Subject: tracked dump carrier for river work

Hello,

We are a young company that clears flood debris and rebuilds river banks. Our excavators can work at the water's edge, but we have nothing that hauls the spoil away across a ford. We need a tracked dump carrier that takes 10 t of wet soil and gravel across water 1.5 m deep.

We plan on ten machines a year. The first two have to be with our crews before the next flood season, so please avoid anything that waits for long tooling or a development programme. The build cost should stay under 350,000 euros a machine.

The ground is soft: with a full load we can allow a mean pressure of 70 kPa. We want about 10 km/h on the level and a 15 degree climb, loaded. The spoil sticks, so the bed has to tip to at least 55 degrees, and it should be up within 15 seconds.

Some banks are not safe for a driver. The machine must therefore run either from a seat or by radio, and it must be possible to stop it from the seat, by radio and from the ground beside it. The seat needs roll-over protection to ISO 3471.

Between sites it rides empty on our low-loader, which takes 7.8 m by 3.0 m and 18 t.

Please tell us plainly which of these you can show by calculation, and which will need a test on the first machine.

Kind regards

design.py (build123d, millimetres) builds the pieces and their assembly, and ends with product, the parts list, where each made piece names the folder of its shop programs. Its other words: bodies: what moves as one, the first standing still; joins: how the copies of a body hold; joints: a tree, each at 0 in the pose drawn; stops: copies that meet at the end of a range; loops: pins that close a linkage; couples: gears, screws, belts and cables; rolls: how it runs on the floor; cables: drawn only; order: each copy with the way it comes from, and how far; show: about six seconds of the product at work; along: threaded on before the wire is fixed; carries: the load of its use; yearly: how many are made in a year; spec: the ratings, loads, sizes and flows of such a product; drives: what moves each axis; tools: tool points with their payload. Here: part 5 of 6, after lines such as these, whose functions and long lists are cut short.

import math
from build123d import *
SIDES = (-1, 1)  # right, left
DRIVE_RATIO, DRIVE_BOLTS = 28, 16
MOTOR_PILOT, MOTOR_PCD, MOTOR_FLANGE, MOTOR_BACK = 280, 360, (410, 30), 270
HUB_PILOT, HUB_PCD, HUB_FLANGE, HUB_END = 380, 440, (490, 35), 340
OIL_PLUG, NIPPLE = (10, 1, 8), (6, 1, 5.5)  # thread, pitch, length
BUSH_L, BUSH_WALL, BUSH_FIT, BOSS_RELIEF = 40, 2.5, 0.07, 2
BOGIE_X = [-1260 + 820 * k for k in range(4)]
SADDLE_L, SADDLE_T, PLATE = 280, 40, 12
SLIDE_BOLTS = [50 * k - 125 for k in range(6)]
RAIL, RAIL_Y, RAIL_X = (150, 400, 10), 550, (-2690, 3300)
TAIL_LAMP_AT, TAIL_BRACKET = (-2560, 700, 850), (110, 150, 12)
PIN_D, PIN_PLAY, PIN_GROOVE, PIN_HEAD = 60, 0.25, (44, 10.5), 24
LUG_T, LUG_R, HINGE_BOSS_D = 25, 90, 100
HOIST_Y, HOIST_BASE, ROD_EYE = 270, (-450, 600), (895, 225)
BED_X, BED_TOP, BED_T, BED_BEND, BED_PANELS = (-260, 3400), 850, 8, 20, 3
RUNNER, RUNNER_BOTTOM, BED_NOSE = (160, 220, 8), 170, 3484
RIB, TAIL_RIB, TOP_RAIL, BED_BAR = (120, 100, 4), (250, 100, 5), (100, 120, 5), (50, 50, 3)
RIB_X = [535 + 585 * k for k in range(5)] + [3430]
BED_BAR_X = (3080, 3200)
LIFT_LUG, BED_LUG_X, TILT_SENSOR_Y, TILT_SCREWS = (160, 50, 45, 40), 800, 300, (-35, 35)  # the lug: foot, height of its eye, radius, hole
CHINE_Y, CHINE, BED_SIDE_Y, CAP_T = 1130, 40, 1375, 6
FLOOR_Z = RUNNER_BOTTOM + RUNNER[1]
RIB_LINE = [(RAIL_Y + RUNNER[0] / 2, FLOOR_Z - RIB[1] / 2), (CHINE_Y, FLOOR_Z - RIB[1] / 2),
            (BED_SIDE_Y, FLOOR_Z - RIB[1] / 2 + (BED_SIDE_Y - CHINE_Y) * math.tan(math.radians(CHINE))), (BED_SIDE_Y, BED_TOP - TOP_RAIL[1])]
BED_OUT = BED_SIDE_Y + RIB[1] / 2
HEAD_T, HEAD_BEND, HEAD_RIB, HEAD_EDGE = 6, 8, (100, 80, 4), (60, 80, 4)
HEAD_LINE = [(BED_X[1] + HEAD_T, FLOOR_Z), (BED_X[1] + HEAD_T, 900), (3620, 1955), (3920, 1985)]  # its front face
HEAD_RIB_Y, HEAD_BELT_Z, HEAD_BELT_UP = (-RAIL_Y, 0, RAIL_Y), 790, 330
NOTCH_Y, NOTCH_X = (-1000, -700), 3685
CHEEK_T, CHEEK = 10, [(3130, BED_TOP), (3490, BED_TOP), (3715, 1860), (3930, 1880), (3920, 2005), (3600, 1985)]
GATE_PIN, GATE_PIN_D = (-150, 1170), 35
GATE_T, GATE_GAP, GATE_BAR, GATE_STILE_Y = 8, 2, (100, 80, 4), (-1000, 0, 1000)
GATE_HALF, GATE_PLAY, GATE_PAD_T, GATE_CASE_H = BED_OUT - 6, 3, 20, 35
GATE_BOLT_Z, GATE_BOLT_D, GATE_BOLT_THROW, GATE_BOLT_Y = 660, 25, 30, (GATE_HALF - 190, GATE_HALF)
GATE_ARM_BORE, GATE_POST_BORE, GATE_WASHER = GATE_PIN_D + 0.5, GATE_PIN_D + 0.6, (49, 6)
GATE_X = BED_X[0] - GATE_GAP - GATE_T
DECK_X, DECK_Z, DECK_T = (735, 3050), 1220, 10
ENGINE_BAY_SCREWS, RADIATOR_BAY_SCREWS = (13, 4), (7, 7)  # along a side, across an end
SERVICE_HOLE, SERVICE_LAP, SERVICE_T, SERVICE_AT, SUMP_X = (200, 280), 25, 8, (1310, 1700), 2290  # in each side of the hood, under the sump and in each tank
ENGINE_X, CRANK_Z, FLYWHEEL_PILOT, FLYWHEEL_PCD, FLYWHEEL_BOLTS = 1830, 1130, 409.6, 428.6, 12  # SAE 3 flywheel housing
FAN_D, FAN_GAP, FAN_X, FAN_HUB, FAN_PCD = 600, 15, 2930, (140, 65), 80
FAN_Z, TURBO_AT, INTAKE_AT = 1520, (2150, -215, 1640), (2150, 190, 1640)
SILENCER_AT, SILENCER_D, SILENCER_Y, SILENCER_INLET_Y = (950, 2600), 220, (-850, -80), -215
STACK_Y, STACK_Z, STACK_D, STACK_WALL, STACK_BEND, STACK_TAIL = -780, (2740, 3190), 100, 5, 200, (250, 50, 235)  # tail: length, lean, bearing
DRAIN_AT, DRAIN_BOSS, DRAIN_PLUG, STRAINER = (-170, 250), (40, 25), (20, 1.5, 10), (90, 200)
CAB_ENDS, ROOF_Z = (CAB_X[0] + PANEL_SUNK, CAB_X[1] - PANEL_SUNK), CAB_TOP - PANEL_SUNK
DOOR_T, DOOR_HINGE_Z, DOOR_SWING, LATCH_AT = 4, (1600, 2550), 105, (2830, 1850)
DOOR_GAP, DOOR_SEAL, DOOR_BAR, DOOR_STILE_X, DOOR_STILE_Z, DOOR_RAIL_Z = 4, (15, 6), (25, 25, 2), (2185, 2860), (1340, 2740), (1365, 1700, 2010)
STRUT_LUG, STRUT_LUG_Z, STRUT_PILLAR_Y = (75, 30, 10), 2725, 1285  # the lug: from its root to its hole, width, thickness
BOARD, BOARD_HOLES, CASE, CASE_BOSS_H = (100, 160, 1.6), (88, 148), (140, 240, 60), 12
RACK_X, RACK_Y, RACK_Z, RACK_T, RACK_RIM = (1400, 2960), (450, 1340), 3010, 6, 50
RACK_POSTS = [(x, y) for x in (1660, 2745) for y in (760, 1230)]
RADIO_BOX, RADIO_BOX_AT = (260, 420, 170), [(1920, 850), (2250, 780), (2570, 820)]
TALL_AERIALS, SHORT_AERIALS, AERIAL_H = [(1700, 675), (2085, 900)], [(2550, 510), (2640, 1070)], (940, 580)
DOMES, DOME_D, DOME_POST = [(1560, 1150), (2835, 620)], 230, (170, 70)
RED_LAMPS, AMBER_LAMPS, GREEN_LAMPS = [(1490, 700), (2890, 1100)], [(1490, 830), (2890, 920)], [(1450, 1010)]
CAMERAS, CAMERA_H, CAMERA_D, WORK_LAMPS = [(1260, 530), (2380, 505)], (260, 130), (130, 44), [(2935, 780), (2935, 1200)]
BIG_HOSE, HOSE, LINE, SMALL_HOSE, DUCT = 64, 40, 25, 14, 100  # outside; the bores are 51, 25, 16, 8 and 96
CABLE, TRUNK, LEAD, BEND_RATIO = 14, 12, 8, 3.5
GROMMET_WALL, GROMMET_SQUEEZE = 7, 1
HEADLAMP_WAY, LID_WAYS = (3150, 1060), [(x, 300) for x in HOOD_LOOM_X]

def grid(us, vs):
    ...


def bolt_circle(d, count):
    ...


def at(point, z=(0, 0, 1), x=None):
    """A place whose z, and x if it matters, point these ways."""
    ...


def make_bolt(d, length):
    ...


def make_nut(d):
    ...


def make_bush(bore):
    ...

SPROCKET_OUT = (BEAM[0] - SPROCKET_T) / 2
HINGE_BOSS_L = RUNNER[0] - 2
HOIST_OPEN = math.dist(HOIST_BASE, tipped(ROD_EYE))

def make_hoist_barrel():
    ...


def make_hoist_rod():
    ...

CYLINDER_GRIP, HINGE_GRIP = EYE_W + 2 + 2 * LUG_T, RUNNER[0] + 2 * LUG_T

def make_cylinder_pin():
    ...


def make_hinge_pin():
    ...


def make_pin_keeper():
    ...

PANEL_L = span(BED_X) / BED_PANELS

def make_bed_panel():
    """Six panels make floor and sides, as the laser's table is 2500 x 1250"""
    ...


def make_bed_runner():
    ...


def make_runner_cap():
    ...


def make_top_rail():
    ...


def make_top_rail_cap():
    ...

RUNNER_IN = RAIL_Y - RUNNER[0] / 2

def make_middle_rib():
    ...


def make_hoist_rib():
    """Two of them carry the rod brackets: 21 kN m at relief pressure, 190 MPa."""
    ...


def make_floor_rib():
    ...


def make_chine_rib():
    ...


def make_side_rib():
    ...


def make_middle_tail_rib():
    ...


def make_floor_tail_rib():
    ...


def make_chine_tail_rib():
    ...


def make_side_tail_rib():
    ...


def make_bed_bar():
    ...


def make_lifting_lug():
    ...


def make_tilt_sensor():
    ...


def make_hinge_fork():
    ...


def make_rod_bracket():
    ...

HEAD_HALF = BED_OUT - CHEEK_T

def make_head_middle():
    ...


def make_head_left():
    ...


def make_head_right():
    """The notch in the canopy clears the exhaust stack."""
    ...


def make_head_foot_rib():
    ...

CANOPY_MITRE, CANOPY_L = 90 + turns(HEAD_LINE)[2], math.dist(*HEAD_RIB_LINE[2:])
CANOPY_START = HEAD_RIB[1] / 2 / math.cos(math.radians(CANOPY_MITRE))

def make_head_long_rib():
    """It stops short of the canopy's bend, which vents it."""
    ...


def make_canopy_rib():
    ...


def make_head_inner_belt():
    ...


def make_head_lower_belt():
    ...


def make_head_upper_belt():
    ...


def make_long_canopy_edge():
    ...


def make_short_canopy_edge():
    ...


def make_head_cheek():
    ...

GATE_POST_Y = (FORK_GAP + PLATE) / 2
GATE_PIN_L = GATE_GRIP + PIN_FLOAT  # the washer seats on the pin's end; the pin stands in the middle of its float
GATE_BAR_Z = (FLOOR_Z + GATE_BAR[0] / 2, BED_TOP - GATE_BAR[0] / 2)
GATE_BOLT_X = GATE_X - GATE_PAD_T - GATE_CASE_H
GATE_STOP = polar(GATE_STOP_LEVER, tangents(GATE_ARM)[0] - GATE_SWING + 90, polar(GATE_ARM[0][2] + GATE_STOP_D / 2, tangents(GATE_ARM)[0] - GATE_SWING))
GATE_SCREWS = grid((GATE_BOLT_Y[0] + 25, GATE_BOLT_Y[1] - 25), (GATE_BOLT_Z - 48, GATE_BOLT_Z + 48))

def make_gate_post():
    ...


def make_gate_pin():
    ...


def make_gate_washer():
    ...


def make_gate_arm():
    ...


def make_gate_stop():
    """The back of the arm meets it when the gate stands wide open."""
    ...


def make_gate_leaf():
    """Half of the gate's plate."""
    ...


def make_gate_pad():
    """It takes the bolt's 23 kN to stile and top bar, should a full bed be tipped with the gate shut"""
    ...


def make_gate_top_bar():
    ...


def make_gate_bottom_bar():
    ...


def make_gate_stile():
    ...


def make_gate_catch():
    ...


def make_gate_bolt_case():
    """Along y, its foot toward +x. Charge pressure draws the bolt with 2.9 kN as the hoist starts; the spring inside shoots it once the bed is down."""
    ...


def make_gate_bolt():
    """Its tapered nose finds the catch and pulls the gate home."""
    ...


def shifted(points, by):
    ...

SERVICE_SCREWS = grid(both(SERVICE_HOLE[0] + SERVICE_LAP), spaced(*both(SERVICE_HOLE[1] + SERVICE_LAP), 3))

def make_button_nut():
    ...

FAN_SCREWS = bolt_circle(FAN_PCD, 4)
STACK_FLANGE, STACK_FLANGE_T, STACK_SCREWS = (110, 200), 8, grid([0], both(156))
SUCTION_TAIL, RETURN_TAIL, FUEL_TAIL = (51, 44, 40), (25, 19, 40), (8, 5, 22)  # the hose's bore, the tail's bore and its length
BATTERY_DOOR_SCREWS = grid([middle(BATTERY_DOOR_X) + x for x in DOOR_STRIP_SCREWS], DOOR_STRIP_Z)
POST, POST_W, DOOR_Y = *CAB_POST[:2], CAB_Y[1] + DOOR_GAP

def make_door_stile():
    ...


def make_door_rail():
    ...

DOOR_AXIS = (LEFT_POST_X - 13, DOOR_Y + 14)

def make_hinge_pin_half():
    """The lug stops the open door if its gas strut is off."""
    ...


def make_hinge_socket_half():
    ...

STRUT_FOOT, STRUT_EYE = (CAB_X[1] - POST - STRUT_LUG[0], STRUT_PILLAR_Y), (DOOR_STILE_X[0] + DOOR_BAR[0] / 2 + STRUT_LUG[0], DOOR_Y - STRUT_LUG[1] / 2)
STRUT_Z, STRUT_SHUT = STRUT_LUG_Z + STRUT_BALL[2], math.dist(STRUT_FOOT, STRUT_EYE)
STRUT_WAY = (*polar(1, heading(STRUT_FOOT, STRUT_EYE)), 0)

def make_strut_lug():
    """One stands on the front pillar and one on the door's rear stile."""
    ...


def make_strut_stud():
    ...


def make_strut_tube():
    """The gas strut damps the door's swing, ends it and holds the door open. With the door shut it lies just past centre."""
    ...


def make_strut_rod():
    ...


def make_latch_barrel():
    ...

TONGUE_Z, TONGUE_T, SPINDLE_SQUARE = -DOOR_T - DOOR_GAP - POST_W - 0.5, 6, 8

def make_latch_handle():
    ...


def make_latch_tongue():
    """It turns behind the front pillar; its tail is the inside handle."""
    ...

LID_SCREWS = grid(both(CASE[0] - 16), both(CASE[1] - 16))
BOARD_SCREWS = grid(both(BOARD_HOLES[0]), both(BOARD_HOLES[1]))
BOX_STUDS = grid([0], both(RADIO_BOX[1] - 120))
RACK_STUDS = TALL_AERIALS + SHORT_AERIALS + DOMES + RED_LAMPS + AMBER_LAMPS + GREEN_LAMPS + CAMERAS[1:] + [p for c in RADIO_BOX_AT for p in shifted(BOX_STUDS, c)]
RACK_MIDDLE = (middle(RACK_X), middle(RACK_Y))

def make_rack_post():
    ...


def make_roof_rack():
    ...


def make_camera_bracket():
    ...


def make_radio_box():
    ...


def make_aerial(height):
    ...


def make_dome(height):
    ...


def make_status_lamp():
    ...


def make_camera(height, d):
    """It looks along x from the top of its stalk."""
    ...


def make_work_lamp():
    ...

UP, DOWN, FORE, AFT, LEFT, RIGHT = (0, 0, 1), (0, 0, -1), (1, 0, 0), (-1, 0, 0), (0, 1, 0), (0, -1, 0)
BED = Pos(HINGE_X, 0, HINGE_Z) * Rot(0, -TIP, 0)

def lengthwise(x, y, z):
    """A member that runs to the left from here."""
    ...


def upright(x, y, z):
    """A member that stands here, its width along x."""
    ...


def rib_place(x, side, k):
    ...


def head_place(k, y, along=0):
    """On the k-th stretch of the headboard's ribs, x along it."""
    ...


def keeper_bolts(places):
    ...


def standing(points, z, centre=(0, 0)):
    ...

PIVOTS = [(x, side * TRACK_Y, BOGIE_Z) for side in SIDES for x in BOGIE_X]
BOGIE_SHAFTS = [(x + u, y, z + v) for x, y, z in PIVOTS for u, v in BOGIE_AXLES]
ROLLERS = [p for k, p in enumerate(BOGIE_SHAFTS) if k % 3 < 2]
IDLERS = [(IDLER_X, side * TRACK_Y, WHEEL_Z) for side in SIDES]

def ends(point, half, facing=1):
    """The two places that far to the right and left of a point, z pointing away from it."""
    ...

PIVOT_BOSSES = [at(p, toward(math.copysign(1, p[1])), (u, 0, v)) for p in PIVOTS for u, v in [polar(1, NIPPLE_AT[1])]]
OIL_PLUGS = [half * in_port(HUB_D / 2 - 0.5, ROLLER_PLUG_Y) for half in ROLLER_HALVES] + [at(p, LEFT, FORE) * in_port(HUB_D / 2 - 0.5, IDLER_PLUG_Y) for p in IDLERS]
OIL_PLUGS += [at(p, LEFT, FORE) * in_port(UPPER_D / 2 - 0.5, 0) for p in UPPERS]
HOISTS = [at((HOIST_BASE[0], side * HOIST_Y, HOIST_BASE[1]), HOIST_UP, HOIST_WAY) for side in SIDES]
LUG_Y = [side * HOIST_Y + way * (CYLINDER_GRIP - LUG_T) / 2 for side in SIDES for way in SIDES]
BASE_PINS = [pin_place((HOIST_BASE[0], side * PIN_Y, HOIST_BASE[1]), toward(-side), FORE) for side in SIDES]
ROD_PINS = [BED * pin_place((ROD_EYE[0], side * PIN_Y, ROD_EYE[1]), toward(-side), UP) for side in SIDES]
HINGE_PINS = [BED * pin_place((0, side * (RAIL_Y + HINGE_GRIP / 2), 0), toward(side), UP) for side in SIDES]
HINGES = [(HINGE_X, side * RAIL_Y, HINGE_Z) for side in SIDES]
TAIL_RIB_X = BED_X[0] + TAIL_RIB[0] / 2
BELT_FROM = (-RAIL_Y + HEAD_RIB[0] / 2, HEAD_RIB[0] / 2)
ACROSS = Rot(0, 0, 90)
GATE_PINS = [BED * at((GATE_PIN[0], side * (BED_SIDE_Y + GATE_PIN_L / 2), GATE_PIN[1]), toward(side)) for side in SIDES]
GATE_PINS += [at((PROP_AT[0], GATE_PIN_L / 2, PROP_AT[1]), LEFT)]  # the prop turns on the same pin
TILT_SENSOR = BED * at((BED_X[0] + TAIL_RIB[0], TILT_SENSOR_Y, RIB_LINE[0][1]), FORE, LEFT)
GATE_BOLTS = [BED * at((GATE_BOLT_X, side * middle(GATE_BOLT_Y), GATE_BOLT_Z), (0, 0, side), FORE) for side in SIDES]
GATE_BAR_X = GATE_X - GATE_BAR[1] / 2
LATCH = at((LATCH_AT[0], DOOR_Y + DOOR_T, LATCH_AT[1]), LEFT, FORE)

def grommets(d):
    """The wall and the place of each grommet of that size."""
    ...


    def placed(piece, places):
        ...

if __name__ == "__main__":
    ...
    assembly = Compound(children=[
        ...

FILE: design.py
        *placed(make_door_stile(), [upright(x, DOOR_Y - DOOR_BAR[1] / 2, DOOR_STILE_Z[0]) for x in DOOR_STILE_X]),  # Door stile
        *placed(make_door_rail(), [Pos(DOOR_STILE_X[0] + DOOR_BAR[0] / 2, DOOR_Y - DOOR_BAR[1] / 2, z) for z in DOOR_RAIL_Z]),  # Door rail
        *placed(make_hinge_pin_half(), [Pos(*DOOR_AXIS, z) for z in DOOR_HINGE_Z]),  # Door hinge pin half
        *placed(make_hinge_socket_half(), [Pos(*DOOR_AXIS, z) for z in DOOR_HINGE_Z]),  # Door hinge socket half
        *placed(make_strut_lug(), [at((*STRUT_FOOT, STRUT_LUG_Z), UP, AFT), at((*STRUT_EYE, STRUT_LUG_Z), UP, FORE)]),  # Strut lug
        *placed(make_strut_stud(), standing([STRUT_FOOT, STRUT_EYE], STRUT_LUG_Z)),  # Strut stud
        at((*STRUT_FOOT, STRUT_Z), UP, STRUT_WAY) * make_strut_tube(),  # Strut tube-1
        at((*STRUT_EYE, STRUT_Z), UP, STRUT_WAY) * make_strut_rod(),  # Strut rod-1
        LATCH * make_latch_barrel(),  # Latch barrel-1
        LATCH * make_latch_handle(),  # Latch handle-1
        LATCH * Pos(0, 0, -DOOR_T - 6) * make_button_nut(),  # Latch nut-1
        LATCH * Pos(0, 0, TONGUE_Z) * make_latch_tongue(),  # Latch tongue-1
        LATCH * at((0, 0, TONGUE_Z - TONGUE_T), DOWN) * make_bolt(6, 16),  # Latch bolt-1
        *placed(make_rack_post(), standing(RACK_POSTS, ROOF_Z)),  # Rack post
        Pos(*RACK_MIDDLE, RACK_Z) * make_roof_rack(),  # Roof rack-1
        *placed(make_bolt(10, 20), standing(RACK_POSTS, RACK_Z)),  # Rack bolt
        *placed(make_radio_box(), standing(RADIO_BOX_AT, RACK_Z)),  # Radio box
        *placed(make_aerial(AERIAL_H[0]), standing(TALL_AERIALS, RACK_Z)),  # Tall aerial
        *placed(make_aerial(AERIAL_H[1]), standing(SHORT_AERIALS, RACK_Z)),  # Short aerial
        Pos(*DOMES[0], RACK_Z) * make_dome(DOME_POST[0]),  # Rear dome-1
        Pos(*DOMES[1], RACK_Z) * make_dome(DOME_POST[1]),  # Front dome-1
        *placed(make_status_lamp(), standing(RED_LAMPS, RACK_Z)),  # Red lamp
        *placed(make_status_lamp(), standing(AMBER_LAMPS, RACK_Z)),  # Amber lamp
        *placed(make_status_lamp(), standing(GREEN_LAMPS, RACK_Z)),  # Green lamp
        Pos(*CAMERAS[0], RACK_Z) * make_camera_bracket(),  # Camera bracket-1
        at((*CAMERAS[0], RACK_Z + RACK_T), UP, AFT) * make_camera(CAMERA_H[0], CAMERA_D[0]),  # Rear camera-1
        at((*CAMERAS[1], RACK_Z), UP, RIGHT) * make_camera(CAMERA_H[1], CAMERA_D[1]),  # Side camera-1
        *placed(make_work_lamp(), [at((x, y, RACK_Z - RACK_T), DOWN, FORE) for x, y in WORK_LAMPS]),  # Work lamp
        *placed(make_nut(12), [at((x, y, RACK_Z - RACK_T), DOWN) for x, y in RACK_STUDS] + [at((*CAMERAS[0], RACK_Z), DOWN)] + standing(WORK_LAMPS, RACK_Z)),  # Rack nut

        *placed(make_bush(PIN_D), [place for p in HINGES for place in ends(p, HINGE_BOSS_L / 2 - BUSH_L)]),  # Hinge bush
        *placed(make_hoist_barrel(), HOISTS),  # Hoist barrel
        *placed(make_hoist_rod(), [hoist * Pos(HOIST_OPEN, 0, 0) for hoist in HOISTS]),  # Hoist rod
        *placed(make_cylinder_pin(), BASE_PINS + ROD_PINS),  # Cylinder pin
        *placed(make_hinge_pin(), HINGE_PINS),  # Hinge pin
        *placed(make_pin_keeper(), BASE_PINS + ROD_PINS + HINGE_PINS),  # Pin keeper
        *placed(make_bolt(12, 30), keeper_bolts(BASE_PINS + ROD_PINS + HINGE_PINS)),  # Keeper bolt
        *placed(make_bed_runner(), [BED * Pos(BED_X[0] + CAP_T, side * RAIL_Y, FLOOR_Z - RUNNER[1] / 2) for side in SIDES]),  # Bed runner
        *placed(make_runner_cap(), [BED * Pos(x, side * RAIL_Y, FLOOR_Z - RUNNER[1] / 2) for x, side in grid((BED_X[0], BED_NOSE), SIDES)]),  # Runner cap

        *placed(make_hoist_rib(), [BED * lengthwise(x, -RUNNER_IN, RIB_LINE[0][1]) for x in RIB_X[:2]]),  # Hoist rib
        *placed(make_middle_rib(), [BED * lengthwise(x, -RUNNER_IN, RIB_LINE[0][1]) for x in RIB_X[2:]]),  # Middle rib
        *placed(make_floor_rib(), [rib_place(x, side, 0) for side, x in grid(SIDES, RIB_X)]),  # Floor rib
        *placed(make_chine_rib(), [rib_place(x, side, 1) for side, x in grid(SIDES, RIB_X)]),  # Chine rib
        *placed(make_side_rib(), [rib_place(x, side, 2) for side, x in grid(SIDES, RIB_X)]),  # Side rib
        BED * lengthwise(TAIL_RIB_X, -RUNNER_IN, RIB_LINE[0][1]) * make_middle_tail_rib(),  # Middle tail rib-1
        *placed(make_floor_tail_rib(), [rib_place(TAIL_RIB_X, side, 0) for side in SIDES]),  # Floor tail rib
        *placed(make_chine_tail_rib(), [rib_place(TAIL_RIB_X, side, 1) for side in SIDES]),  # Chine tail rib
        *placed(make_side_tail_rib(), [rib_place(TAIL_RIB_X, side, 2) for side in SIDES]),  # Side tail rib
        *placed(make_bed_bar(), [BED * lengthwise(x, -RUNNER_IN, FLOOR_Z - BED_BAR[1] / 2) for x in BED_BAR_X]),  # Bed bar
        *placed(make_bed_panel(), [BED * at((BED_X[0] + (k + 0.5) * PANEL_L, 0, FLOOR_Z), UP, (side, 0, 0)) for side, k in grid(SIDES, range(BED_PANELS))]),  # Bed panel
        *placed(make_top_rail(), [BED * Pos(BED_X[0] + CAP_T, side * BED_SIDE_Y, BED_TOP - TOP_RAIL[1] / 2) for side in SIDES]),  # Top rail
        *placed(make_top_rail_cap(), [BED * Pos(x, side * BED_SIDE_Y, BED_TOP - TOP_RAIL[1] / 2) for x, side in grid((BED_X[0], BED_NOSE), SIDES)]),  # Top rail cap
        *placed(make_hinge_fork(), [BED * Pos(0, side * RAIL_Y + way * (HINGE_GRIP - LUG_T) / 2, 0) for side, way in grid(SIDES, SIDES)]),  # Hinge fork
        *placed(make_rod_bracket(), [BED * Pos(ROD_EYE[0], y, ROD_EYE[1]) for y in LUG_Y]),  # Rod bracket
        BED * Pos(HEAD_LINE[0][0], 0, FLOOR_Z) * make_head_middle(),  # Head middle-1
        BED * Pos(HEAD_LINE[0][0], 0, FLOOR_Z) * make_head_right(),  # Head right-1
        BED * Pos(HEAD_LINE[0][0], 0, FLOOR_Z) * make_head_left(),  # Head left-1
        *placed(make_head_foot_rib(), [head_place(0, y) for y in HEAD_RIB_Y]),  # Head foot rib
        *placed(make_head_long_rib(), [head_place(1, y) for y in HEAD_RIB_Y]),  # Head long rib
        *placed(make_canopy_rib(), [head_place(2, y, CANOPY_START) for y in HEAD_RIB_Y]),  # Canopy rib
        *placed(make_head_inner_belt(), [head_place(k, y, along) * ACROSS for k, along in ((0, HEAD_BELT_Z - FLOOR_Z), (1, HEAD_BELT_UP)) for y in BELT_FROM]),  # Head inner belt
        *placed(make_head_lower_belt(), [head_place(0, side * (RAIL_Y + HEAD_RIB[0] / 2), HEAD_BELT_Z - FLOOR_Z) * Rot(0, 0, 90 * side) for side in SIDES]),  # Head lower belt
        *placed(make_head_upper_belt(), [head_place(1, side * (RAIL_Y + HEAD_RIB[0] / 2), HEAD_BELT_UP) * Rot(0, 0, 90 * side) for side in SIDES]),  # Head upper belt
        head_place(2, NOTCH_Y[1], CANOPY_L - HEAD_EDGE[0] / 2) * ACROSS * make_long_canopy_edge(),  # Long canopy edge-1
        head_place(2, -HEAD_HALF, CANOPY_L - HEAD_EDGE[0] / 2) * ACROSS * make_short_canopy_edge(),  # Short canopy edge-1
        *placed(make_head_cheek(), [BED * Pos(BED_X[1], side * (BED_OUT - CHEEK_T / 2), BED_TOP) for side in SIDES]),  # Head cheek
        *placed(make_lifting_lug(), [BED * Pos(BED_LUG_X, side * BED_SIDE_Y, BED_TOP) for side in SIDES]),  # Bed lug
        TILT_SENSOR * make_tilt_sensor(),  # Tilt sensor-1
        *placed(make_bolt(6, 12), [TILT_SENSOR * Pos(x, 0, 5) for x in TILT_SCREWS]),  # Sensor bolt
        *placed(make_gate_post(), [BED * Pos(GATE_PIN[0], side * BED_SIDE_Y + way * GATE_POST_Y, GATE_PIN[1]) for side, way in grid(SIDES, SIDES)]),  # Gate post
        *placed(make_gate_stop(), [BED * Pos(GATE_PIN[0] + GATE_STOP[0], side * BED_SIDE_Y, GATE_PIN[1] + GATE_STOP[1]) for side in SIDES]),  # Gate stop
        *placed(make_gate_catch(), [BED * Pos(GATE_BOLT_X, side * (BED_OUT + PLATE / 2), GATE_BOLT_Z) for side in SIDES]),  # Gate catch
        *placed(make_gate_leaf(), [BED * at((GATE_X + GATE_T / 2, 0, FLOOR_Z), UP, (side, 0, 0)) for side in SIDES]),  # Gate leaf
        BED * at((GATE_BAR_X, -GATE_HALF, GATE_BAR_Z[1]), FORE, LEFT) * make_gate_top_bar(),  # Gate top bar-1
        BED * at((GATE_BAR_X, -CHINE_Y, GATE_BAR_Z[0]), FORE, LEFT) * make_gate_bottom_bar(),  # Gate bottom bar-1
        *placed(make_gate_stile(), [BED * at((GATE_BAR_X, y, GATE_BAR_Z[0] + GATE_BAR[0] / 2), FORE, UP) for y in GATE_STILE_Y]),  # Gate stile
        *placed(make_gate_pad(), [BED * at((GATE_X - GATE_PAD_T / 2, 0, GATE_BOLT_Z), UP, (side, 0, 0)) for side in SIDES]),  # Gate pad
        *placed(make_gate_arm(), [BED * Pos(GATE_PIN[0], side * BED_SIDE_Y, GATE_PIN[1]) for side in SIDES]),  # Gate arm
        *placed(make_gate_pin(), GATE_PINS),  # Gate pin
        *placed(make_gate_washer(), [pin * at((0, 0, -GATE_PIN_L), DOWN) for pin in GATE_PINS]),  # Gate washer
        *placed(make_bolt(12, 25), [pin * at((0, 0, -GATE_PIN_L - GATE_WASHER[1]), DOWN) for pin in GATE_PINS]),  # Gate pin bolt
        *placed(make_gate_bolt_case(), GATE_BOLTS),  # Gate bolt case
        *placed(make_gate_bolt(), GATE_BOLTS),  # Gate bolt
        *placed(make_bolt(10, 20), [BED * at((GATE_X - GATE_PAD_T - 6, side * y, z), AFT) for side in SIDES for y, z in GATE_SCREWS]),  # Gate case bolt
    ])


# Pieces

TURQUOISE, SLATE, CHARCOAL = "#17c4bd paint", "#59636f paint", "#343a42 paint"
S235, S355 = "mild steel S235", "structural steel S355"


def made(material, finish, names):
    return {name: {"folder": name.lower().replace(" ", "_"), "material": material, "finish": finish} for name in names.split(", ")}


def unit(sold_as, finish, grams, material="steel", threads=(), **more):
    return {"bought": sold_as, "finish": finish, "material": material, "grams": grams, **({"threads": list(threads)} if threads else {}), **more}


def thread(male, d, start, end, pitch=None):
    return {"male": male, "d": d, "pitch": pitch or {3: 0.5, 4: 0.7, 6: 1, 10: 1.5, 12: 1.75, 16: 2, 20: 2.5}[d], "from": list(start), "to": list(end)}


def threads(male, d, points, zs, pitch=None):
    return [thread(male, d, (x, y, zs[0]), (x, y, zs[1]), pitch) for x, y in points]


def studded(sold_as, finish, grams, length=20, material="aluminium", points=((0, 0),), d=12):
    return unit(sold_as, finish, grams, material, threads(True, d, points, (0, -length)))


def standard(size, names, finish="zinc steel"):
    return {name: {"bought": size, "finish": finish} for name in names.split(", ")}


DRIVE = "travel drive: two-speed axial-piston motor 160/70 cc with spring brake, speed pickup and planetary reducer 28:1, 24 kN m"
CYLINDER = "hydraulic cylinder 125/70 x 960 with end cushion, load-holding valve and bushed eyes for 60 mm pins, 210 bar"
ADJUSTER = "grease track adjuster with check valve and recoil spring, 130 kN, 110 mm travel"
BEARING = "taper roller bearing 30210, 50 x 90 x 21.75"
FACE_SEAL = "floating metal face seal 76 x 100 x 20, two lapped rings on nbr loading rings"
JOYSTICK = "single-axis control lever with centring spring, CAN, 24 V"
ENCLOSURE = "die-cast enclosure 240 x 140 x 64 with lid seal and five glands, IP67"
GATE_LOCK = "hydraulic locking cylinder 50/25 x 30, spring-shot, drawn by 25 bar"
GAS_STRUT = "gas strut 10/22 x 300, 300 N, with end damping and ball joints on M10 studs"
GROMMETS = {"Big grommet": BIG_HOSE, "Hose grommet": HOSE, "Line grommet": LINE, "Cable grommet": CABLE, "Lead grommet": LEAD}
HEADLAMP_UNIT = "flush twin LED work lamp 24 V 20 W, IP68"

PIECES = {
    **made(S355, SLATE, "Frame rail, Rail cap, Rear tie, Hinge lug, Hinge boss, Prop lug, Outrigger plate, Outrigger, Front outrigger, Bearer plate, Cab bearer, Bearer web, Cab boss, Side rail, Platform beam"),
    **made(S355, CHARCOAL, "Cross member, Rear cross member, Tub bearer, Track beam, Beam cap, Motor plate, Guide bulkhead, Guide side, Guide floor, Guide plate, Bogie saddle, Pivot bracket, Pivot boss, "
           "Upper bracket, Upper shaft, Cylinder lug, Tail bracket, Bogie plate, Idler hub, Idler arm, Idler guard, Slide block, Engine bed, Roller pilot"),
    **made(S235, SLATE, "Bumper, Bumper corner, Right skirt, Left skirt, Right deck, Left deck, Foot step, Tub floor, Tub nose, Tub rear wall, Right tub side, Left tub side, Fan wall, Radiator ledge, Valve ledge, "
           "Battery stand, Battery post, Battery clamp, Collar flange, Right collar side, Left collar side, Collar end, Hatch post, Hatch, Hatch end, Hatch peg, Hatch grille, Service cover, Cold box wall, Duct side, Duct front, Duct rear, Housing shelf, Housing shell, "
           "Housing front, Housing rear, Riser flange, Riser wall, Snorkel, Snorkel back, Snorkel brow, Tank base, Oil tank wall, Tank inner wall, Tank outer wall, Tank top, Tank baffle, Tank ring, Tank lid, "
           "Drain boss, Filler neck, Suction spigot, Return spigot, Fuel spigot"),
    **made(S235, "#9aa3ad paint", "Well plate"),
    **made(S235, CHARCOAL, "Cab floor, Console, Controller pedestal, Cab roof, Cab end, Cab right rear, Cab right front, Cab left rear, Cab door, Door stile, Door rail, Strut lug, Rack post"),
    **made(S355, CHARCOAL, "Cab sill, Cab hoop, Cab post, Cab cross tube"),
    **made(S235, TURQUOISE, "Hood side, Hood front, Engine bay flange, Radiator bay flange, Hood lid, Locker rear shell, Locker front shell, Locker strap, Locker front end, Locker rear end, Battery door, Handrail foot, Handrail, Handrail post, "
           "Door strip, Short rail backing, Long rail backing, Cooler frame, Short knee rail, Long knee rail, Stanchion, Stanchion cap, Grab handle, Cooler box shell, Cooler box end, Front handrail, Front knee rail, Handrail stay, Head middle, Head right, Head left"),
    **made(S355, TURQUOISE, "Bed runner, Runner cap, Hoist rib, Middle rib, Floor rib, Chine rib, Side rib, Middle tail rib, Floor tail rib, Chine tail rib, Side tail rib, Bed bar, Bed panel, Top rail, "
           "Top rail cap, Hinge fork, Rod bracket, Head foot rib, Head long rib, Canopy rib, Head inner belt, Head lower belt, Head upper belt, Long canopy edge, Short canopy edge, Head cheek, Bed lug, "
           "Gate post, Gate stop, Gate catch, Gate leaf, Gate top bar, Gate bottom bar, Gate stile, Gate pad, Gate arm"),
    **made(S235, "#5a4238 paint", "Stack flange, Exhaust stack"),
    **made(S355, "#b3261e paint", "Bed prop"),
    "Housing lug": {"folder": "bed_lug", "material": S355, "finish": SLATE},
    **made(S355, "zinc steel", "End washer"),
    **made(S235, "zinc steel", "Pin keeper, Gate washer, Latch tongue, Cab washer"),
    **made("stainless steel 304", "stainless steel", "Stay"),
    **made("steel C45", "zinc steel", "Seal collar"),
    **made("alloy steel 42CrMo4", "zinc steel", "Bogie shaft, Idler shaft, Gate pin, Cylinder pin, Hinge pin"),
    **made("steel C45", CHARCOAL, "Upper roller"),
    **made("cast steel", CHARCOAL, "Roller half"),
    **made("wear steel 450 HB", CHARCOAL, "Sprocket, Idler disc"),
    **made("aluminium 5052-H32", "aluminium", "Tread panel, Roof rack, Camera bracket"),
    **made("rubber EPDM", "black rubber", "Engine bay gasket, Radiator bay gasket, Front mat"),
    **made("rubber EPDM", "#10a8e0 plastic", "Step mat, Box mat"),
    **made("FR4", "green plastic", "Controller board"),

    "Rubber track": unit("endless rubber track 750 x 150 x 65 with steel cords, core bars and guide teeth", "#3b3936 plastic", 1300000, "rubber"),
    "Travel motor": unit(DRIVE, CHARCOAL, 125000, "ductile iron", threads(False, 20, bolt_circle(MOTOR_PCD, DRIVE_BOLTS), (0, MOTOR_FLANGE[1]))),
    "Motor rotor": unit(DRIVE, "steel", 25000),
    "Drive hub": unit(DRIVE, CHARCOAL, 140000, "ductile iron", threads(False, 20, bolt_circle(HUB_PCD, DRIVE_BOLTS), (SPROCKET_OUT, SPROCKET_OUT - HUB_FLANGE[1]))),
    "Hoist barrel": unit(CYLINDER, SLATE, 85000),
    "Hoist rod": unit(CYLINDER, "chrome", 55000, "steel, hard chromed"),
    "Track adjuster": unit(ADJUSTER, CHARCOAL, 70000),
    "Adjuster ram": unit(ADJUSTER, "chrome", 8000, "steel, hard chromed"),
    "Bearing cup": unit(BEARING, "ground steel", 178, "bearing steel 100Cr6"),
    "Bearing cone": unit(BEARING, "ground steel", 362, "bearing steel 100Cr6"),
    "Shaft seal": unit(FACE_SEAL, "cast iron", 150, "chilled cast iron"),
    "Collar seal": unit(FACE_SEAL, "cast iron", 150, "chilled cast iron"),
    "Oil plug": unit("hexagon socket screw plug M10 x 1, DIN 906", "zinc steel", 4, threads=threads(True, OIL_PLUG[0], [(0, 0)], (0, -OIL_PLUG[2]), OIL_PLUG[1])),
    "Grease nipple": unit("grease nipple M6, DIN 71412 A", "zinc steel", 3, threads=threads(True, NIPPLE[0], [(0, 0)], (0, -NIPPLE[2]))),
    "Pivot wiper": unit("pin dust wiper 50 x 60 x 7, nbr", "black rubber", 14, "rubber"),
    "Thrust washer": unit("bronze thrust washer 50 x 78 x 2", "bronze", 45, "bronze"),
    "Collar O-ring": unit("O-ring 50 x 3, nbr 70", "black rubber", 1.5, "rubber"),
    "Pivot bush": unit("wrapped bronze bush with graphite pockets 50 x 55 x 40", "bronze", 140, "bronze"),
    "Hinge bush": unit("wrapped bronze bush with graphite pockets 60 x 65 x 40", "bronze", 167, "bronze"),
    "Bed pad": unit("rubber buffer rail 400 x 130 x 60, bonded to a steel base", "black rubber", 7000, "rubber"),
    "Tilt sensor": unit("inclination sensor 24 V, CAN, IP68", "black plastic", 200, "aluminium"),
    "Bed switch": studded("inductive proximity switch 24 V, 22 mm range, IP68", "stainless steel", 200, RAIL[2], "stainless steel", d=10),
    "Diesel engine": unit("six-cylinder turbo diesel engine 7 L, 190 kW at 2200 rpm, with 24 V starter, 60 A alternator and fan hub, SAE 3", "#6b7078 paint", 684000, "cast iron",
                          [thread(False, 10, (0, y, z), (24, y, z)) for y, z in bolt_circle(FLYWHEEL_PCD, FLYWHEEL_BOLTS)]
                          + [thread(False, 10, (FAN_X - ENGINE_X, y, z), (FAN_X - ENGINE_X - 20, y, z)) for y, z in shifted(FAN_SCREWS, (0, FAN_Z - CRANK_Z))]),
    "Fan": unit("suction impeller 600 mm, seven blades, with spacer", "black plastic", 6000, "PA6"),
    "Pump stack": unit("tandem variable piston pump 2 x 90 cc, 330 bar, relief 350 bar, 24 V solenoids, with a 63 cc hoist gear pump, charge pump and inlet manifold", "#2c4f86 paint", 195000, "ductile iron"),
    "Engine mount": unit("rubber engine mount 100 x 60, two M16 studs", "black rubber", 1400, "rubber", threads(True, 16, [(0, 0)], (0, -20)) + threads(True, 16, [(0, 0)], (60, 100))),
    "Cab mount": unit("fail-safe cab mount 100 x 80, rubber on a steel sleeve for an M20 bolt", "black rubber", 650, "rubber"),
    "Rebound ring": unit("rubber rebound ring 90 x 32 x 20", "black rubber", 130, "rubber"),
    "Door seal": unit("self-adhesive EPDM foam strip 15 x 6", "black rubber", 90, "foam"),
    "Radiator": unit("cooling pack with cowl: engine radiator 770 x 650, oil cooler 420 x 580 of 40 kW with cold bypass, charge-air cooler 220 x 580 of 30 kW", "aluminium", 98000, "aluminium"),
    "Oil cooler": unit("hydraulic oil cooler 13 kW with cold bypass and sealed fan 24 V 150 W", "aluminium", 16000, "aluminium"),
    "Float switch": studded("guarded float switch 24 V 15 A, opens as the water rises, IP68", "black plastic", 150, DECK_T, "PP", d=10),
    "Valve block": unit("valve block for hoist, brake release, speed shift and gate lock, 24 V solenoids, relief 210 bar, 40 bar on the lowering port, with return filter", "zinc steel", 31000),
    "Junction box": unit("junction box with fuses, lamp relays and keyed plugs, 24 V 60 A, IP68", "black plastic", 2200, "PA6"),
    "Bilge pump": unit("submersible bilge pump 24 V 70 W with float switch and non-return valve", "#c0281e plastic", 1600, "ABS"),
    "Silencer": unit("exhaust silencer 220 x 770", "stainless steel", 24000, "stainless steel", threads(False, 10, STACK_SCREWS, (STACK_Z[0] - SILENCER_AT[1], STACK_Z[0] - SILENCER_AT[1] - 12))),
    "Air cleaner": unit("dry air cleaner 280 x 340 with band feet", "black plastic", 7000, "PA6"),
    "Fuel filter": unit("fuel filter and water separator with shut-off cock", "white paint", 2500),
    "Filler cap": unit("expanding filler cap for a 70 mm neck, with breather", "black plastic", 300, "rubber"),
    "Battery": unit("sealed lead-acid starter battery 12 V 120 Ah, 505 x 183 x 235", "white plastic", 34000, "PP"),
    "Isolator box": unit("battery isolator switch 24 V 300 A with fuse box and minus stud, IP67", "black plastic", 2500, "PA6"),
    "Drain plug": unit("hexagon socket screw plug M20 x 1.5, DIN 906", "zinc steel", 19, threads=threads(True, DRAIN_PLUG[0], [(0, 0)], (0, -DRAIN_PLUG[2]), DRAIN_PLUG[1])),
    "Level sender": studded("tank level sender 600 mm, 0.5 to 4.5 V, IP68", "stainless steel", 350, SERVICE_T, "stainless steel", d=10),
    "Suction strainer": unit("push-in suction strainer 90 x 200, 100 mesh, 250 litres a minute", "stainless steel", 700, "stainless steel"),
    **{f"{name} hose end": unit(f"nbr hose of {tail[0]} mm bore with a bolted hose clip", "black rubber", grams, "rubber") for name, tail, grams in
       (("Suction", SUCTION_TAIL, 160), ("Return", RETURN_TAIL, 80), ("Fuel", FUEL_TAIL, 15))},
    "Filler lid": unit("snap-in rubber lid for a 220 mm hole", "#17c4bd plastic", 330, "rubber"),
    "Switch lid": unit("snap-in rubber cap for a 120 mm hole", "#17c4bd plastic", 750, "rubber"),
    "Vent cowl": unit("weld elbow 90 degrees, 140 x 4, short radius", TURQUOISE, 2700),
    "Headlamp": unit(HEADLAMP_UNIT, "black paint", 1100, "aluminium"),
    "Headlamp lens": unit(HEADLAMP_UNIT, "white plastic", 60, "PC"),
    "Tail lamp": studded("LED tail lamp 24 V 3 W, IP68", "#d42a24 plastic", 400, TAIL_BRACKET[2], "PC"),
    "Stop button": unit("emergency stop button 22 mm, 40 mm head, twist release, 2 NC, IP67", "#d42a24 plastic", 70, "PA6", threads(True, 22, [(0, 0)], (0, -21), 1)),
    "Button nut": unit("panel nut M22 x 1", "black plastic", 3, "PA6", threads(False, 22, [(0, 0)], (0, 6), 1)),
    "Mirror": studded("rear-view mirror 350 x 250 on a stalk", "black plastic", 1900, 18, "PP"),
    **{name: unit(f"sealing grommet, nbr, for {d} mm in a 6 mm wall", "black rubber", round(0.6 * (d + GROMMET_WALL)), "rubber") for name, d in {**GROMMETS, "Lid grommet": TRUNK}.items()},
    "Cab grommet": unit(f"sealing grommet, nbr, for {TRUNK} mm in a 3 mm wall", "black rubber", 9, "rubber"),
    "Duct grommet": unit(f"sealing grommet, nbr, for {DUCT} mm in a 3 mm wall", "black rubber", 55, "rubber"),
    "Service gasket": unit("flat gasket 250 x 330 x 2.5, nbr", "black rubber", 80, "rubber"),
    "Hose clamp": unit("stacking hose clamp with rubber inserts on a weld plate", CHARCOAL, 2000),
    "Seat": unit("operator's suspension seat with lap belt to ISO 6683 and presence switch, IP67", "black plastic", 32000),
    "Lever base": unit(JOYSTICK, "black plastic", 500, "zinc"),
    "Lever": unit(JOYSTICK, "black plastic", 250),
    "Display": unit("machine display with key switch and horn, CAN, 24 V 6 W", "black plastic", 700, "PC"),
    "Controller case": unit(ENCLOSURE, "aluminium", 900, "aluminium", threads(False, 4, LID_SCREWS, (CASE[2], CASE[2] - 14)) + threads(False, 3, BOARD_SCREWS, (CASE_BOSS_H, 3))),
    "Controller lid": unit(ENCLOSURE + ", its lid", "aluminium", 350, "aluminium"),
    **{name: {"bought": "toughened safety glass 5 mm, cut to size", "finish": "clear", "material": "glass"} for name in ("Screen", "Right rear glass", "Right front glass", "Left rear glass", "Door glass")},
    "Door hinge pin half": unit("weld-on lift-off hinge 20 x 100 with stop", CHARCOAL, 170),
    "Door hinge socket half": unit("weld-on lift-off hinge 20 x 100 with stop", CHARCOAL, 190),
    "Strut tube": unit(GAS_STRUT, "black paint", 480),
    "Strut rod": unit(GAS_STRUT, "chrome", 230, "steel, hard chromed"),
    "Strut stud": studded(GAS_STRUT, "zinc steel", 35, STRUT_LUG[2], "steel", d=10),
    "Latch barrel": unit("quarter-turn door latch with detent, 22 mm", "black paint", 60, "zinc", threads(True, 22, [(0, 0)], (0, -24), 1)),
    "Latch handle": unit("quarter-turn door latch with detent, 22 mm", "black paint", 260, "zinc", [thread(False, 6, (0, 0, TONGUE_Z - TONGUE_T + 0.5), (0, 0, TONGUE_Z + 12))]),
    "Latch nut": unit("panel nut M22 x 1", "zinc steel", 12, threads=threads(False, 22, [(0, 0)], (0, 6), 1)),
    "Gate bolt case": unit(GATE_LOCK, "zinc steel", 5200),
    "Gate bolt": unit(GATE_LOCK, "chrome", 1000, "steel, hard chromed"),
    "Radio box": studded("radio receiver and video link housing 24 V 15 W, IP67", "white plastic", 5000, points=BOX_STUDS),
    "Tall aerial": studded("video link aerial 940 mm", "white plastic", 700),
    "Short aerial": studded("429 MHz command aerial 580 mm", "white plastic", 500),
    "Rear dome": studded("satellite antenna 230 mm on a 170 mm post", "white plastic", 1500),
    "Front dome": studded("satellite antenna 230 mm on a 70 mm post", "white plastic", 1300),
    "Red lamp": studded("LED status beacon 24 V 3 W, red", "#e0382c plastic", 300, material="PC"),
    "Amber lamp": studded("LED status beacon 24 V 3 W, amber", "#f39a3c plastic", 300, material="PC"),
    "Green lamp": studded("LED status beacon 24 V 3 W, green", "#5fd0b0 plastic", 300, material="PC"),
    "Rear camera": studded("outdoor camera 24 V 5 W on a 260 mm pedestal", "white paint", 3200),
    "Side camera": studded("outdoor camera 24 V 5 W on a 130 mm stalk", "#30343a paint", 1400),
    "Work lamp": studded("LED work lamp 24 V 15 W, IP67", "white paint", 700),
    **standard("ISO4017 M20x40", "Shaft bolt"), **standard("ISO4017 M20x75", "Motor bolt"), **standard("ISO4017 M20x60", "Arm bolt"), **standard("ISO4017 M20x70", "Sprocket bolt"),
    **standard("ISO4017 M16x35", "Ram bolt"), **standard("ISO4017 M12x40", "Adjuster bolt"), **standard("ISO4017 M12x30", "Keeper bolt"), **standard("ISO4017 M12x25", "Gate pin bolt"),
    **standard("ISO4017 M10x35", "Pump bolt"), **standard("ISO4017 M10x80", "Fan bolt"), **standard("ISO4017 M6x16", "Latch bolt, Service bolt, Battery door bolt"), **standard("ISO4017 M6x10", "Grille bolt"),
    **standard("ISO4017 M10x20", "Valve bolt, Radiator bolt, Hatch bolt, Stack bolt, Rack bolt, Seat bolt, Gate case bolt, Pad bolt"), **standard("ISO4017 M10x16", "Tank bolt, Deck bolt, Cover bolt"),
    **standard("ISO4017 M8x20", "Collar bolt, Riser bolt, Snorkel bolt"), **standard("ISO4017 M8x16", "Shelf bolt, Tread bolt, Bilge bolt"), **standard("ISO4017 M8x12", "Headlamp bolt, Housing bolt"),
    **standard("ISO4017 M6x12", "Isolator bolt, Console bolt, Case bolt, Sensor bolt"), **standard("ISO4762 M3x8", "Board screw"), **standard("ISO4762 M4x12", "Lid screw"),
    **standard("ISO4032 M16", "Engine nut"), **standard("ISO4032 M12", "Mirror nut, Rack nut"), **standard("ISO4032 M8", "Snorkel nut"),
    **standard("ISO4017 M20x130", "Cab bolt"), **standard("ISO4017 M10x30", "Sill bolt"), **standard("ISO4017 M10x25", "Battery bolt"),
}


# Order of assembly. Every bolt and nut is set with threadlocker, which also seals the tapped holes that go through.
# Pieces of a weldment are MAG-welded wherever they meet, and the tub and tanks all round; only the seams that place each piece are listed

JOINS = []


def c(name, *numbers):
    return [f"{name}-{n}" for n in numbers]


def every(name, count, first=1):
    return c(name, *range(first, first + count))


def put(copies, way=UP, travel=None):
    return {"put": [copies] if isinstance(copies, str) else copies, "from": list(way), "travel": travel or 600}


def move(copies, *path):
    return {"put": [copies] if isinstance(copies, str) else copies, "path": [list(step) for step in path]}


def fix(how, copy, way, *hosts, travel=None):
    JOINS.extend([copy, host, how] for host in hosts)
    return put(copy, way, travel)


def weld(copy, way=UP, *hosts, travel=None):
    return fix("weld", copy, way, *hosts, travel=travel)


def group(name, steps):
    return {"group": name, "steps": steps}


def welded_on(name, *pairs):
    JOINS.extend([*pair, "weld"] for pair in pairs)
    return put(f"@{name}")


HANDS = [(1, RIGHT, LEFT), (2, LEFT, RIGHT)]  # number of the copy, outward, inward


def chassis_steps():
    rails, crosses = every("Frame rail", 2), [*every("Cross member", 2), "Rear cross member-1"]
    arms = [every("Outrigger", 3), ["Outrigger-4", *every("Cab bearer", 2)]]
    plates = [c("Outrigger plate", 1, 2, 3, 5), ["Outrigger plate-4", *every("Bearer plate", 2), "Outrigger plate-6"]]
    steps = [weld("Rear tie-1"), *(weld(rail, out, "Rear tie-1") for rail, (_, out, _) in zip(rails, HANDS))]
    steps += [weld(cross, DOWN, *rails) for cross in crosses + every("Tub bearer", 2)]
    for n, out, inward in HANDS:
        rail, beam, a, b = f"Frame rail-{n}", f"Track beam-{n}", 2 * n - 1, 2 * n
        steps += [weld(f"Motor plate-{n}", out, crosses[2]), weld(beam, out, *crosses[:2], f"Motor plate-{n}"), weld(f"Beam cap-{n}", AFT, beam), weld(f"Guide bulkhead-{n}", FORE, beam)]
        sides, saddles = c("Guide side", a, b), every("Bogie saddle", len(BOGIE_X), 4 * n - 3)
        steps += [weld(f"Guide floor-{n}", DOWN, f"Guide bulkhead-{n}"), *(weld(side, UP, f"Guide floor-{n}", f"Guide bulkhead-{n}") for side in sides), weld(f"Guide plate-{n}", UP, *sides)]
        steps += [*(weld(saddle, DOWN, beam) for saddle in saddles[:-1]), weld(saddles[-1], DOWN, *sides, f"Guide floor-{n}")]
        for k, saddle in enumerate(saddles, 4 * n - 3):
            brackets = c("Pivot bracket", 2 * k - 1, 2 * k)
            steps += [*(weld(bracket, DOWN, saddle) for bracket in brackets), weld(f"Pivot boss-{k}", out, *brackets)]
        for k in (a, b):
            brackets = c("Upper bracket", 2 * k - 1, 2 * k)
            steps += [*(weld(bracket, UP, beam) for bracket in brackets), weld(f"Upper shaft-{k}", out, *brackets)]
        steps += [weld(f"Rail cap-{n}", AFT, rail), weld(f"Rail cap-{n + 2}", FORE, rail), *(weld(lug, AFT, f"Rail cap-{n}") for lug in c("Hinge lug", a, b))]
        steps += [weld(f"Hinge boss-{n}", out, *c("Hinge lug", a, b)), weld(f"Tail bracket-{n}", out, rail), *(weld(lug, UP, crosses[0]) for lug in c("Cylinder lug", a, b))]
        for plate, outrigger in zip(plates[n - 1], [*arms[n - 1], f"Front outrigger-{n}"]):
            steps += [weld(plate, out, rail), weld(outrigger, out, plate)]
        steps += [weld(f"Hose clamp-{a}", UP, crosses[2]), weld(f"Hose clamp-{b}", UP, crosses[0])]
        steps += [weld(f"Side rail-{n}", out, *arms[n - 1][:4 - n]), weld(f"Platform beam-{n}", FORE, f"Rail cap-{n + 2}")]
    for k in (1, 2):
        steps += [*(weld(web, UP, "Frame rail-2", f"Bearer plate-{k}") for web in c("Bearer web", 2 * k - 1, 2 * k)), weld(f"Cab boss-{2 * k - 1}", UP, "Frame rail-2"), weld(f"Cab boss-{2 * k}", UP, f"Cab bearer-{k}")]
    steps += [weld(lug, FORE, "Rear tie-1") for lug in every("Prop lug", 2)]
    tub, hood = ["Right tub side-1", "Left tub side-1"], every("Hood side", 2)
    steps += [weld("Tub floor-1", UP, *every("Tub bearer", 2)), weld("Tub nose-1", UP, "Tub floor-1"), weld("Tub rear wall-1", UP, "Tub floor-1")]
    steps += [weld(bed, UP, "Tub floor-1") for bed in every("Engine bed", 2)] + [weld(side, UP, "Tub floor-1", "Tub nose-1", "Tub rear wall-1") for side in tub]
    steps += [weld(side, UP, below, "Tub rear wall-1") for side, below in zip(hood, tub)] + [weld("Hood front-1", FORE, *hood, "Tub nose-1")]
    steps += [weld("Fan wall-1", UP, *tub, *hood, travel=1300)]
    steps += [weld(ledge, UP, side) for ledge, side in zip(every("Radiator ledge", 2) + every("Valve ledge", 2), 2 * hood)]
    steps += [weld("Engine bay flange-1", UP, *hood, "Tub rear wall-1"), weld("Radiator bay flange-1", UP, *hood, "Hood front-1")]
    steps += [weld("Well plate-1", FORE, *every("Platform beam", 2)), weld("Bumper-1", FORE, *every("Platform beam", 2))]
    for (n, out, _), hand in zip(HANDS, ("Right", "Left")):
        steps += [weld(f"Bumper corner-{n}", out, "Bumper-1"), weld(f"{hand} skirt-1", out, f"Bumper corner-{n}", f"Side rail-{n}", f"Front outrigger-{n}")]
        steps += [weld(f"{hand} deck-1", out, *arms[n - 1], f"Side rail-{n}", tub[n - 1]), weld(f"Foot step-{n}", DOWN, f"{hand} deck-1")]
        steps += [weld(f"Stay-{n}", out, "Tub nose-1", "Bumper-1")]
    return steps + [weld("Battery stand-1", UP, "Right deck-1"), *(weld(stub, UP, "Battery stand-1") for stub in every("Battery post", 2))]


def bearing_steps(wheel, hubs):
    """Cups and cones, seals and collars at both ends of the wheel of that number."""
    steps = []
    for k, way, hub in zip((2 * wheel - 1, 2 * wheel), (RIGHT, LEFT), hubs):
        JOINS.extend([[f"Bearing cup-{k}", hub, "press"], [f"Shaft seal-{k}", hub, "press"], [f"Collar seal-{k}", f"Seal collar-{k}", "press"]])
        steps += [put([f"Bearing cup-{k}", f"Bearing cone-{k}"], way, 60), put(f"Collar O-ring-{k}", way, 60), put([f"Shaft seal-{k}", f"Collar seal-{k}"], way, 60), put(f"Seal collar-{k}", way, 60)]
    return steps


def plug_step(k):
    """The wheel is filled with gear oil before its plug goes in."""
    return put(f"Oil plug-{k}", Plane(OIL_PLUGS[k - 1]).z_dir, 30)


def end_steps(numbers, way, travel=None):
    return [put(c("End washer", *numbers), way, travel), put(c("Shaft bolt", *numbers), way, travel)]


ARM_BOLTS = 2 * len(SLIDE_BOLTS)


def running_gear_steps():
    steps = [fix("press", f"{name}-{k}", LEFT if k % 2 == 0 else RIGHT, f"Pivot boss-{(k + 1) // 2}", travel=60) for name in ("Pivot bush", "Pivot wiper") for k in range(1, 2 * len(PIVOTS) + 1)]
    steps += [put(f"Grease nipple-{k}", Plane(boss).x_dir, 30) for k, boss in enumerate(PIVOT_BOSSES, 1)]
    for k in range(1, len(PIVOTS) + 1):
        out, shafts = RIGHT if k <= len(BOGIE_X) else LEFT, range(3 * k - 2, 3 * k + 1)
        for r, shaft in zip((2 * k - 1, 2 * k), shafts):
            halves = c("Roller half", 2 * r - 1, 2 * r)
            shell = [weld(halves[0]), weld(f"Roller pilot-{r}", LEFT, halves[0]), weld(halves[1], LEFT, halves[0], f"Roller pilot-{r}")]
            steps += [group(f"roller {r}", [*shell, *bearing_steps(r, halves), put(f"Bogie shaft-{shaft}", LEFT), plug_step(2 * r - 1), plug_step(2 * r)])]
        steps += [put(f"Bogie shaft-{3 * k}", out), put(f"Thrust washer-{2 * k - 1}", RIGHT, 60), put(f"Thrust washer-{2 * k}", LEFT, 60)]
        steps += [put(f"Bogie plate-{2 * k - (out == LEFT)}", LEFT if out == RIGHT else RIGHT, 100)]
        steps += [put(f"@roller {2 * k - 1}", out), put(f"@roller {2 * k}", out), put(f"Bogie plate-{2 * k - (out == RIGHT)}", out)]
        steps += end_steps([2 * s - 1 for s in shafts], RIGHT) + end_steps([2 * s for s in shafts], LEFT)
    for n, out, inward in HANDS:
        for k in range(4 * n - 3, 4 * n + 1):
            wheel, way = len(ROLLERS) + len(IDLERS) + k, LEFT if k % 2 == 0 else RIGHT
            steps += [group(f"upper roller {k}", [put(f"Upper roller-{k}"), *bearing_steps(wheel, 2 * [f"Upper roller-{k}"])]), put(f"@upper roller {k}", way, 145)]
            steps += [*end_steps([2 * len(BOGIE_SHAFTS) + 2 * len(IDLERS) + k], way, 100), plug_step(len(ROLLERS) + wheel)]
        hub, inner, outer = f"Idler hub-{n}", f"@arm {n + 1}", f"@arm {3 * n - 2}"
        steps += [group(f"arm {k}", [weld(f"Idler arm-{k}"), weld(f"Idler guard-{k}", way, f"Idler arm-{k}")]) for k, way in ((2 * n - 1, LEFT), (2 * n, RIGHT))]
        steps += [put([f"Track adjuster-{n}", f"Adjuster ram-{n}"], FORE, 1150), put(c("Adjuster bolt", 2 * n - 1, 2 * n), FORE), put(f"Slide block-{n}", out), put(f"Ram bolt-{n}", UP, 170)]
        steps += [group(f"idler {n}", [weld(hub), weld(f"Idler disc-{n}", LEFT, hub), *bearing_steps(len(ROLLERS) + n, [hub, hub]), put(f"Idler shaft-{n}", LEFT), plug_step(2 * len(ROLLERS) + n)])]
        steps += [put(inner, inward, 100), move(f"@idler {n}", tuple(35 * v for v in out), (100, 0, 0), tuple(900 * v for v in out)), put(outer, out)]
        for way, k in ((RIGHT, 1), (LEFT, 2)):
            steps += [put(every("Arm bolt", ARM_BOLTS, ARM_BOLTS * (n - 1) + 1)[k - 1::2], way, 100), *end_steps([2 * len(BOGIE_SHAFTS) + 2 * n - 2 + k], way)]
        first = DRIVE_BOLTS * (n - 1) + 1
        steps += [put([f"Travel motor-{n}", f"Motor rotor-{n}", f"Drive hub-{n}"], out), *(put(every("Motor bolt", DRIVE_BOLTS // 2, first + k), inward, 100) for k in (0, DRIVE_BOLTS // 2))]
        steps += [put(f"Sprocket-{n}", out), put(every("Sprocket bolt", DRIVE_BOLTS, first), out)]
        steps += [{"put": [f"Rubber track-{n}"], "in_place": "wound"}]  # the endless track is levered on with the idler drawn back, then tensioned with grease
    return steps


def service_steps(k, cover, way):
    return [put(f"Service gasket-{k}", way, 100), put(cover, way, 100), put(every("Service bolt", len(SERVICE_SCREWS), len(SERVICE_SCREWS) * (k - 1) + 1), way, 40)]


def fittings_steps():
    steps = [put(every("Bed pad", 2) + every("Tail lamp", 2) + ["Bed switch-1"]), put(every("Pad bolt", 4)), put(every("Tread panel", 2)), put(every("Tread bolt", 8))]
    steps += [put("Bed prop-1"), put("Gate pin-3", LEFT, 100), put("Gate washer-3", RIGHT, 50), put("Gate pin bolt-3", RIGHT, 50)]
    for n, side in enumerate(SIDES, 1):
        steps += [put([f"Headlamp-{n}", f"Headlamp lens-{n}"], (1, side, 0)), put(c("Headlamp bolt", 2 * n - 1, 2 * n), (1, side, 0))]
    for name, d in GROMMETS.items():
        for k, (wall, place) in enumerate(grommets(d), 1):
            steps += [fix("snap", f"{name}-{k}", [round(v) for v in Plane(place).z_dir], wall, travel=30)]
    return steps + [step for k, way in enumerate((RIGHT, LEFT, DOWN), 1) for step in service_steps(k, f"Service cover-{k}", way)]


COLLAR_BOLTS, RISER_BOLTS = 2 * sum(ENGINE_BAY_SCREWS), 2 * sum(RADIATOR_BAY_SCREWS)

def power_steps():
    collar, ducts, risers = ["Right collar side-1", "Left collar side-1", *every("Collar end", 2)], every("Duct side", 2), every("Riser wall", 2)
    return [
        put([*every("Engine mount", 4), "Bilge pump-1"]), put(every("Bilge bolt", 2)),
        group("power unit", [put("Diesel engine-1"), put("Pump stack-1", AFT), *(put(every("Pump bolt", FLYWHEEL_BOLTS // 2, k + 1), AFT, 50) for k in (0, FLYWHEEL_BOLTS // 2))]), put("@power unit"), put(every("Engine nut", 4), UP, 50),
        move("Fan-1", (130, 0, 0), (0, 0, 800)), *(move(bolt, (140, 0, 0), (0, 0, 800)) for bolt in every("Fan bolt", 4)), move("Radiator-1", (40, 0, 0), (0, 0, 900)),
        put(["Junction box-1", "Valve block-1"]), put(every("Valve bolt", 8) + every("Radiator bolt", 4), UP, 40),
        group("engine cover", [
            weld("Collar flange-1"), *(weld(wall, UP, "Collar flange-1") for wall in collar), weld("Hood lid-1", UP, *collar), *(weld(stub, UP, "Hood lid-1") for stub in every("Hatch post", 4)),
            *(weld(side, UP, "Hood lid-1") for side in ducts), weld("Duct rear-1", UP, "Hood lid-1", *ducts), weld("Housing shelf-1", UP, "Duct rear-1", *ducts), weld("Duct front-1", FORE, "Hood lid-1", *ducts, travel=200),
            *(fix("snap", grommet, UP, "Hood lid-1") for grommet in every("Lid grommet", len(LID_WAYS))), put("Stop button-1", RIGHT), put("Button nut-1", LEFT, 80),
            weld("Cold box wall-1", UP, "Housing shelf-1"), fix("snap", "Duct grommet-1", FORE, "Cold box wall-1", travel=30)]),
        put("Engine bay gasket-1"), put("@engine cover"), *(put(bolt, UP, 40) for bolt in every("Collar bolt", COLLAR_BOLTS)), put("Radiator bay gasket-1"),
        group("snorkel", [weld("Riser flange-1"), weld(risers[0], UP, "Riser flange-1"), weld(risers[1], UP, "Riser flange-1", risers[0]), weld("Snorkel-1", UP, *risers),
                          weld("Snorkel back-1", AFT, "Snorkel-1", risers[1]), weld("Snorkel brow-1", UP, "Snorkel-1"),
                          *(step for k, out, inward in HANDS for step in (put(c("Snorkel bolt", k, k + 2), out, 40), put(c("Snorkel nut", k, k + 2), inward, 40)))]),
        put("@snorkel"), put(every("Riser bolt", RISER_BOLTS), UP, 40), put("Hatch grille-1"), put(every("Grille bolt", 4)),
        group("hatch", [weld("Hatch-1"), *(weld(copy, UP, "Hatch-1") for copy in (*every("Hatch end", 2), "Hatch peg-1"))]), put("@hatch"), put(every("Hatch bolt", 4)),
        put(["Silencer-1", "Air cleaner-1"]), put(every("Shelf bolt", 8), UP, 30),
        group("housing", [weld("Housing shell-1"), weld("Housing front-1", FORE, "Housing shell-1"), weld("Housing rear-1", AFT, "Housing shell-1"), weld("Housing lug-1", UP, "Housing shell-1")]),
        put("@housing"), put(every("Housing bolt", 8)),
        group("stack", [weld("Stack flange-1"), weld("Exhaust stack-1", UP, "Stack flange-1")]), put("@stack"), put(every("Stack bolt", 2), UP, 40)]


def right_deck_steps():
    steps, shells = [], ["Locker rear shell-1", "Locker front shell-1"]
    for n, (inner, tails) in enumerate((("Oil tank wall-1", ["Suction spigot-1", *every("Return spigot", 2)]), ("Tank inner wall-1", every("Fuel spigot", 2))), 1):
        base, outer, top, neck = (f"{name}-{n}" for name in ("Tank base", "Tank outer wall", "Tank top", "Filler neck"))
        tank = [weld(base), weld(f"Drain boss-{n}", DOWN, base), weld(inner, UP, base), weld(outer, UP, base, inner), weld(f"Tank baffle-{n}", UP, base, inner, travel=700), weld(top, UP, inner, outer),
                weld(neck, UP, top), weld(f"Tank ring-{n}", UP, top), *(weld(tail, LEFT, inner) for tail in tails), put(f"Drain plug-{n}", DOWN, 30)]
        if n == 1:
            JOINS.append(["Suction strainer-1", tails[0], "press"])
            tank += [move("Suction strainer-1", (0, -390, 0), (0, 0, 700))]
        tank += [*service_steps(n + 3, f"Tank lid-{n}", UP), put(f"Level sender-{n}", UP, 650), *(fix("clamp", tail.replace("spigot", "hose end"), LEFT, tail, travel=60) for tail in tails)]
        steps += [group(f"tank {n}", tank), put(f"@tank {n}")]
    return steps + [
        put(every("Tank bolt", 8)), put([*every("Battery", 2), "Fuel filter-1", "Oil cooler-1", "Float switch-1"]), put(every("Deck bolt", 4)), put("Battery clamp-1"), put(every("Battery bolt", 2)),
        put("Isolator box-1"), put(every("Isolator bolt", 2)),
        group("railing", [
            weld("Handrail-1"), weld("Handrail post-1", DOWN, "Handrail-1"), *(weld(rail, DOWN, "Handrail-1", "Handrail post-1") for rail in ("Short knee rail-1", "Long knee rail-1")),
            *(weld(foot, DOWN, leg) for foot, leg in zip(every("Handrail foot", 3), ("Handrail-1", "Handrail post-1", "Handrail-1")))]),
        group("locker", [
            weld(shells[1]), weld("Locker strap-1", DOWN, shells[1]), weld(shells[0], AFT, "Locker strap-1"), weld("Locker front end-1", FORE, shells[1]), weld("Locker rear end-1", AFT, shells[0]),
            weld("Short rail backing-1", DOWN, shells[0], "Locker rear end-1"), weld("Long rail backing-1", DOWN, shells[1], "Locker front end-1"), *(weld(strip, LEFT, shells[0], travel=50) for strip in every("Door strip", 2)),
            welded_on("railing", *zip(every("Handrail foot", 3), (*shells, shells[1]))),
            *(step for n in (1, 2) for step in (weld(f"Stanchion-{n}", UP, shells[1]), weld(f"Stanchion cap-{n}", UP, f"Stanchion-{n}"))), weld("Grab handle-1", FORE, "Locker front end-1"),
            fix("glue", "Step mat-1", UP, shells[1], travel=50), fix("glue", "Front mat-1", UP, shells[1]),
            put("Stop button-4", FORE), put("Button nut-4", AFT, 80)]),
        put("@locker"), *(fix("press", f"Filler cap-{n}", UP, f"Filler neck-{n}") for n in (1, 2)),  # a turn of the cap swells its plug in the neck
        *(fix("snap", lid, UP, shell, travel=30) for lid, shell in (("Switch lid-1", shells[0]), ("Filler lid-1", shells[1]), ("Filler lid-2", shells[1]))),
        group("front railing", [
            weld("Front handrail-1"), weld("Front knee rail-1", DOWN, "Front handrail-1"), weld("Handrail stay-1", DOWN, "Front handrail-1"),
            weld("Handrail foot-4", DOWN, "Front handrail-1"), weld("Handrail foot-5", RIGHT, "Handrail stay-1", travel=60)]),
        group("cooler box", [
            weld("Cooler box shell-1"), weld("Cooler box end-1", FORE, "Cooler box shell-1"), weld("Cooler box end-2", AFT, "Cooler box shell-1"),
            weld("Cooler frame-1", RIGHT, "Cooler box shell-1"), weld("Vent cowl-1", UP, "Cooler box shell-1"), weld("Grab handle-2", FORE, "Cooler box end-1"),
            welded_on("front railing", *((foot, "Cooler box shell-1") for foot in c("Handrail foot", 4, 5))), fix("glue", "Box mat-1", UP, "Cooler box shell-1"), put("Mirror-1"), put("Mirror nut-1", DOWN)]),
        put("@cooler box"), put(every("Cover bolt", 8), UP, 40), put("Battery door-1", RIGHT), put(every("Battery door bolt", len(BATTERY_DOOR_SCREWS)), RIGHT)]
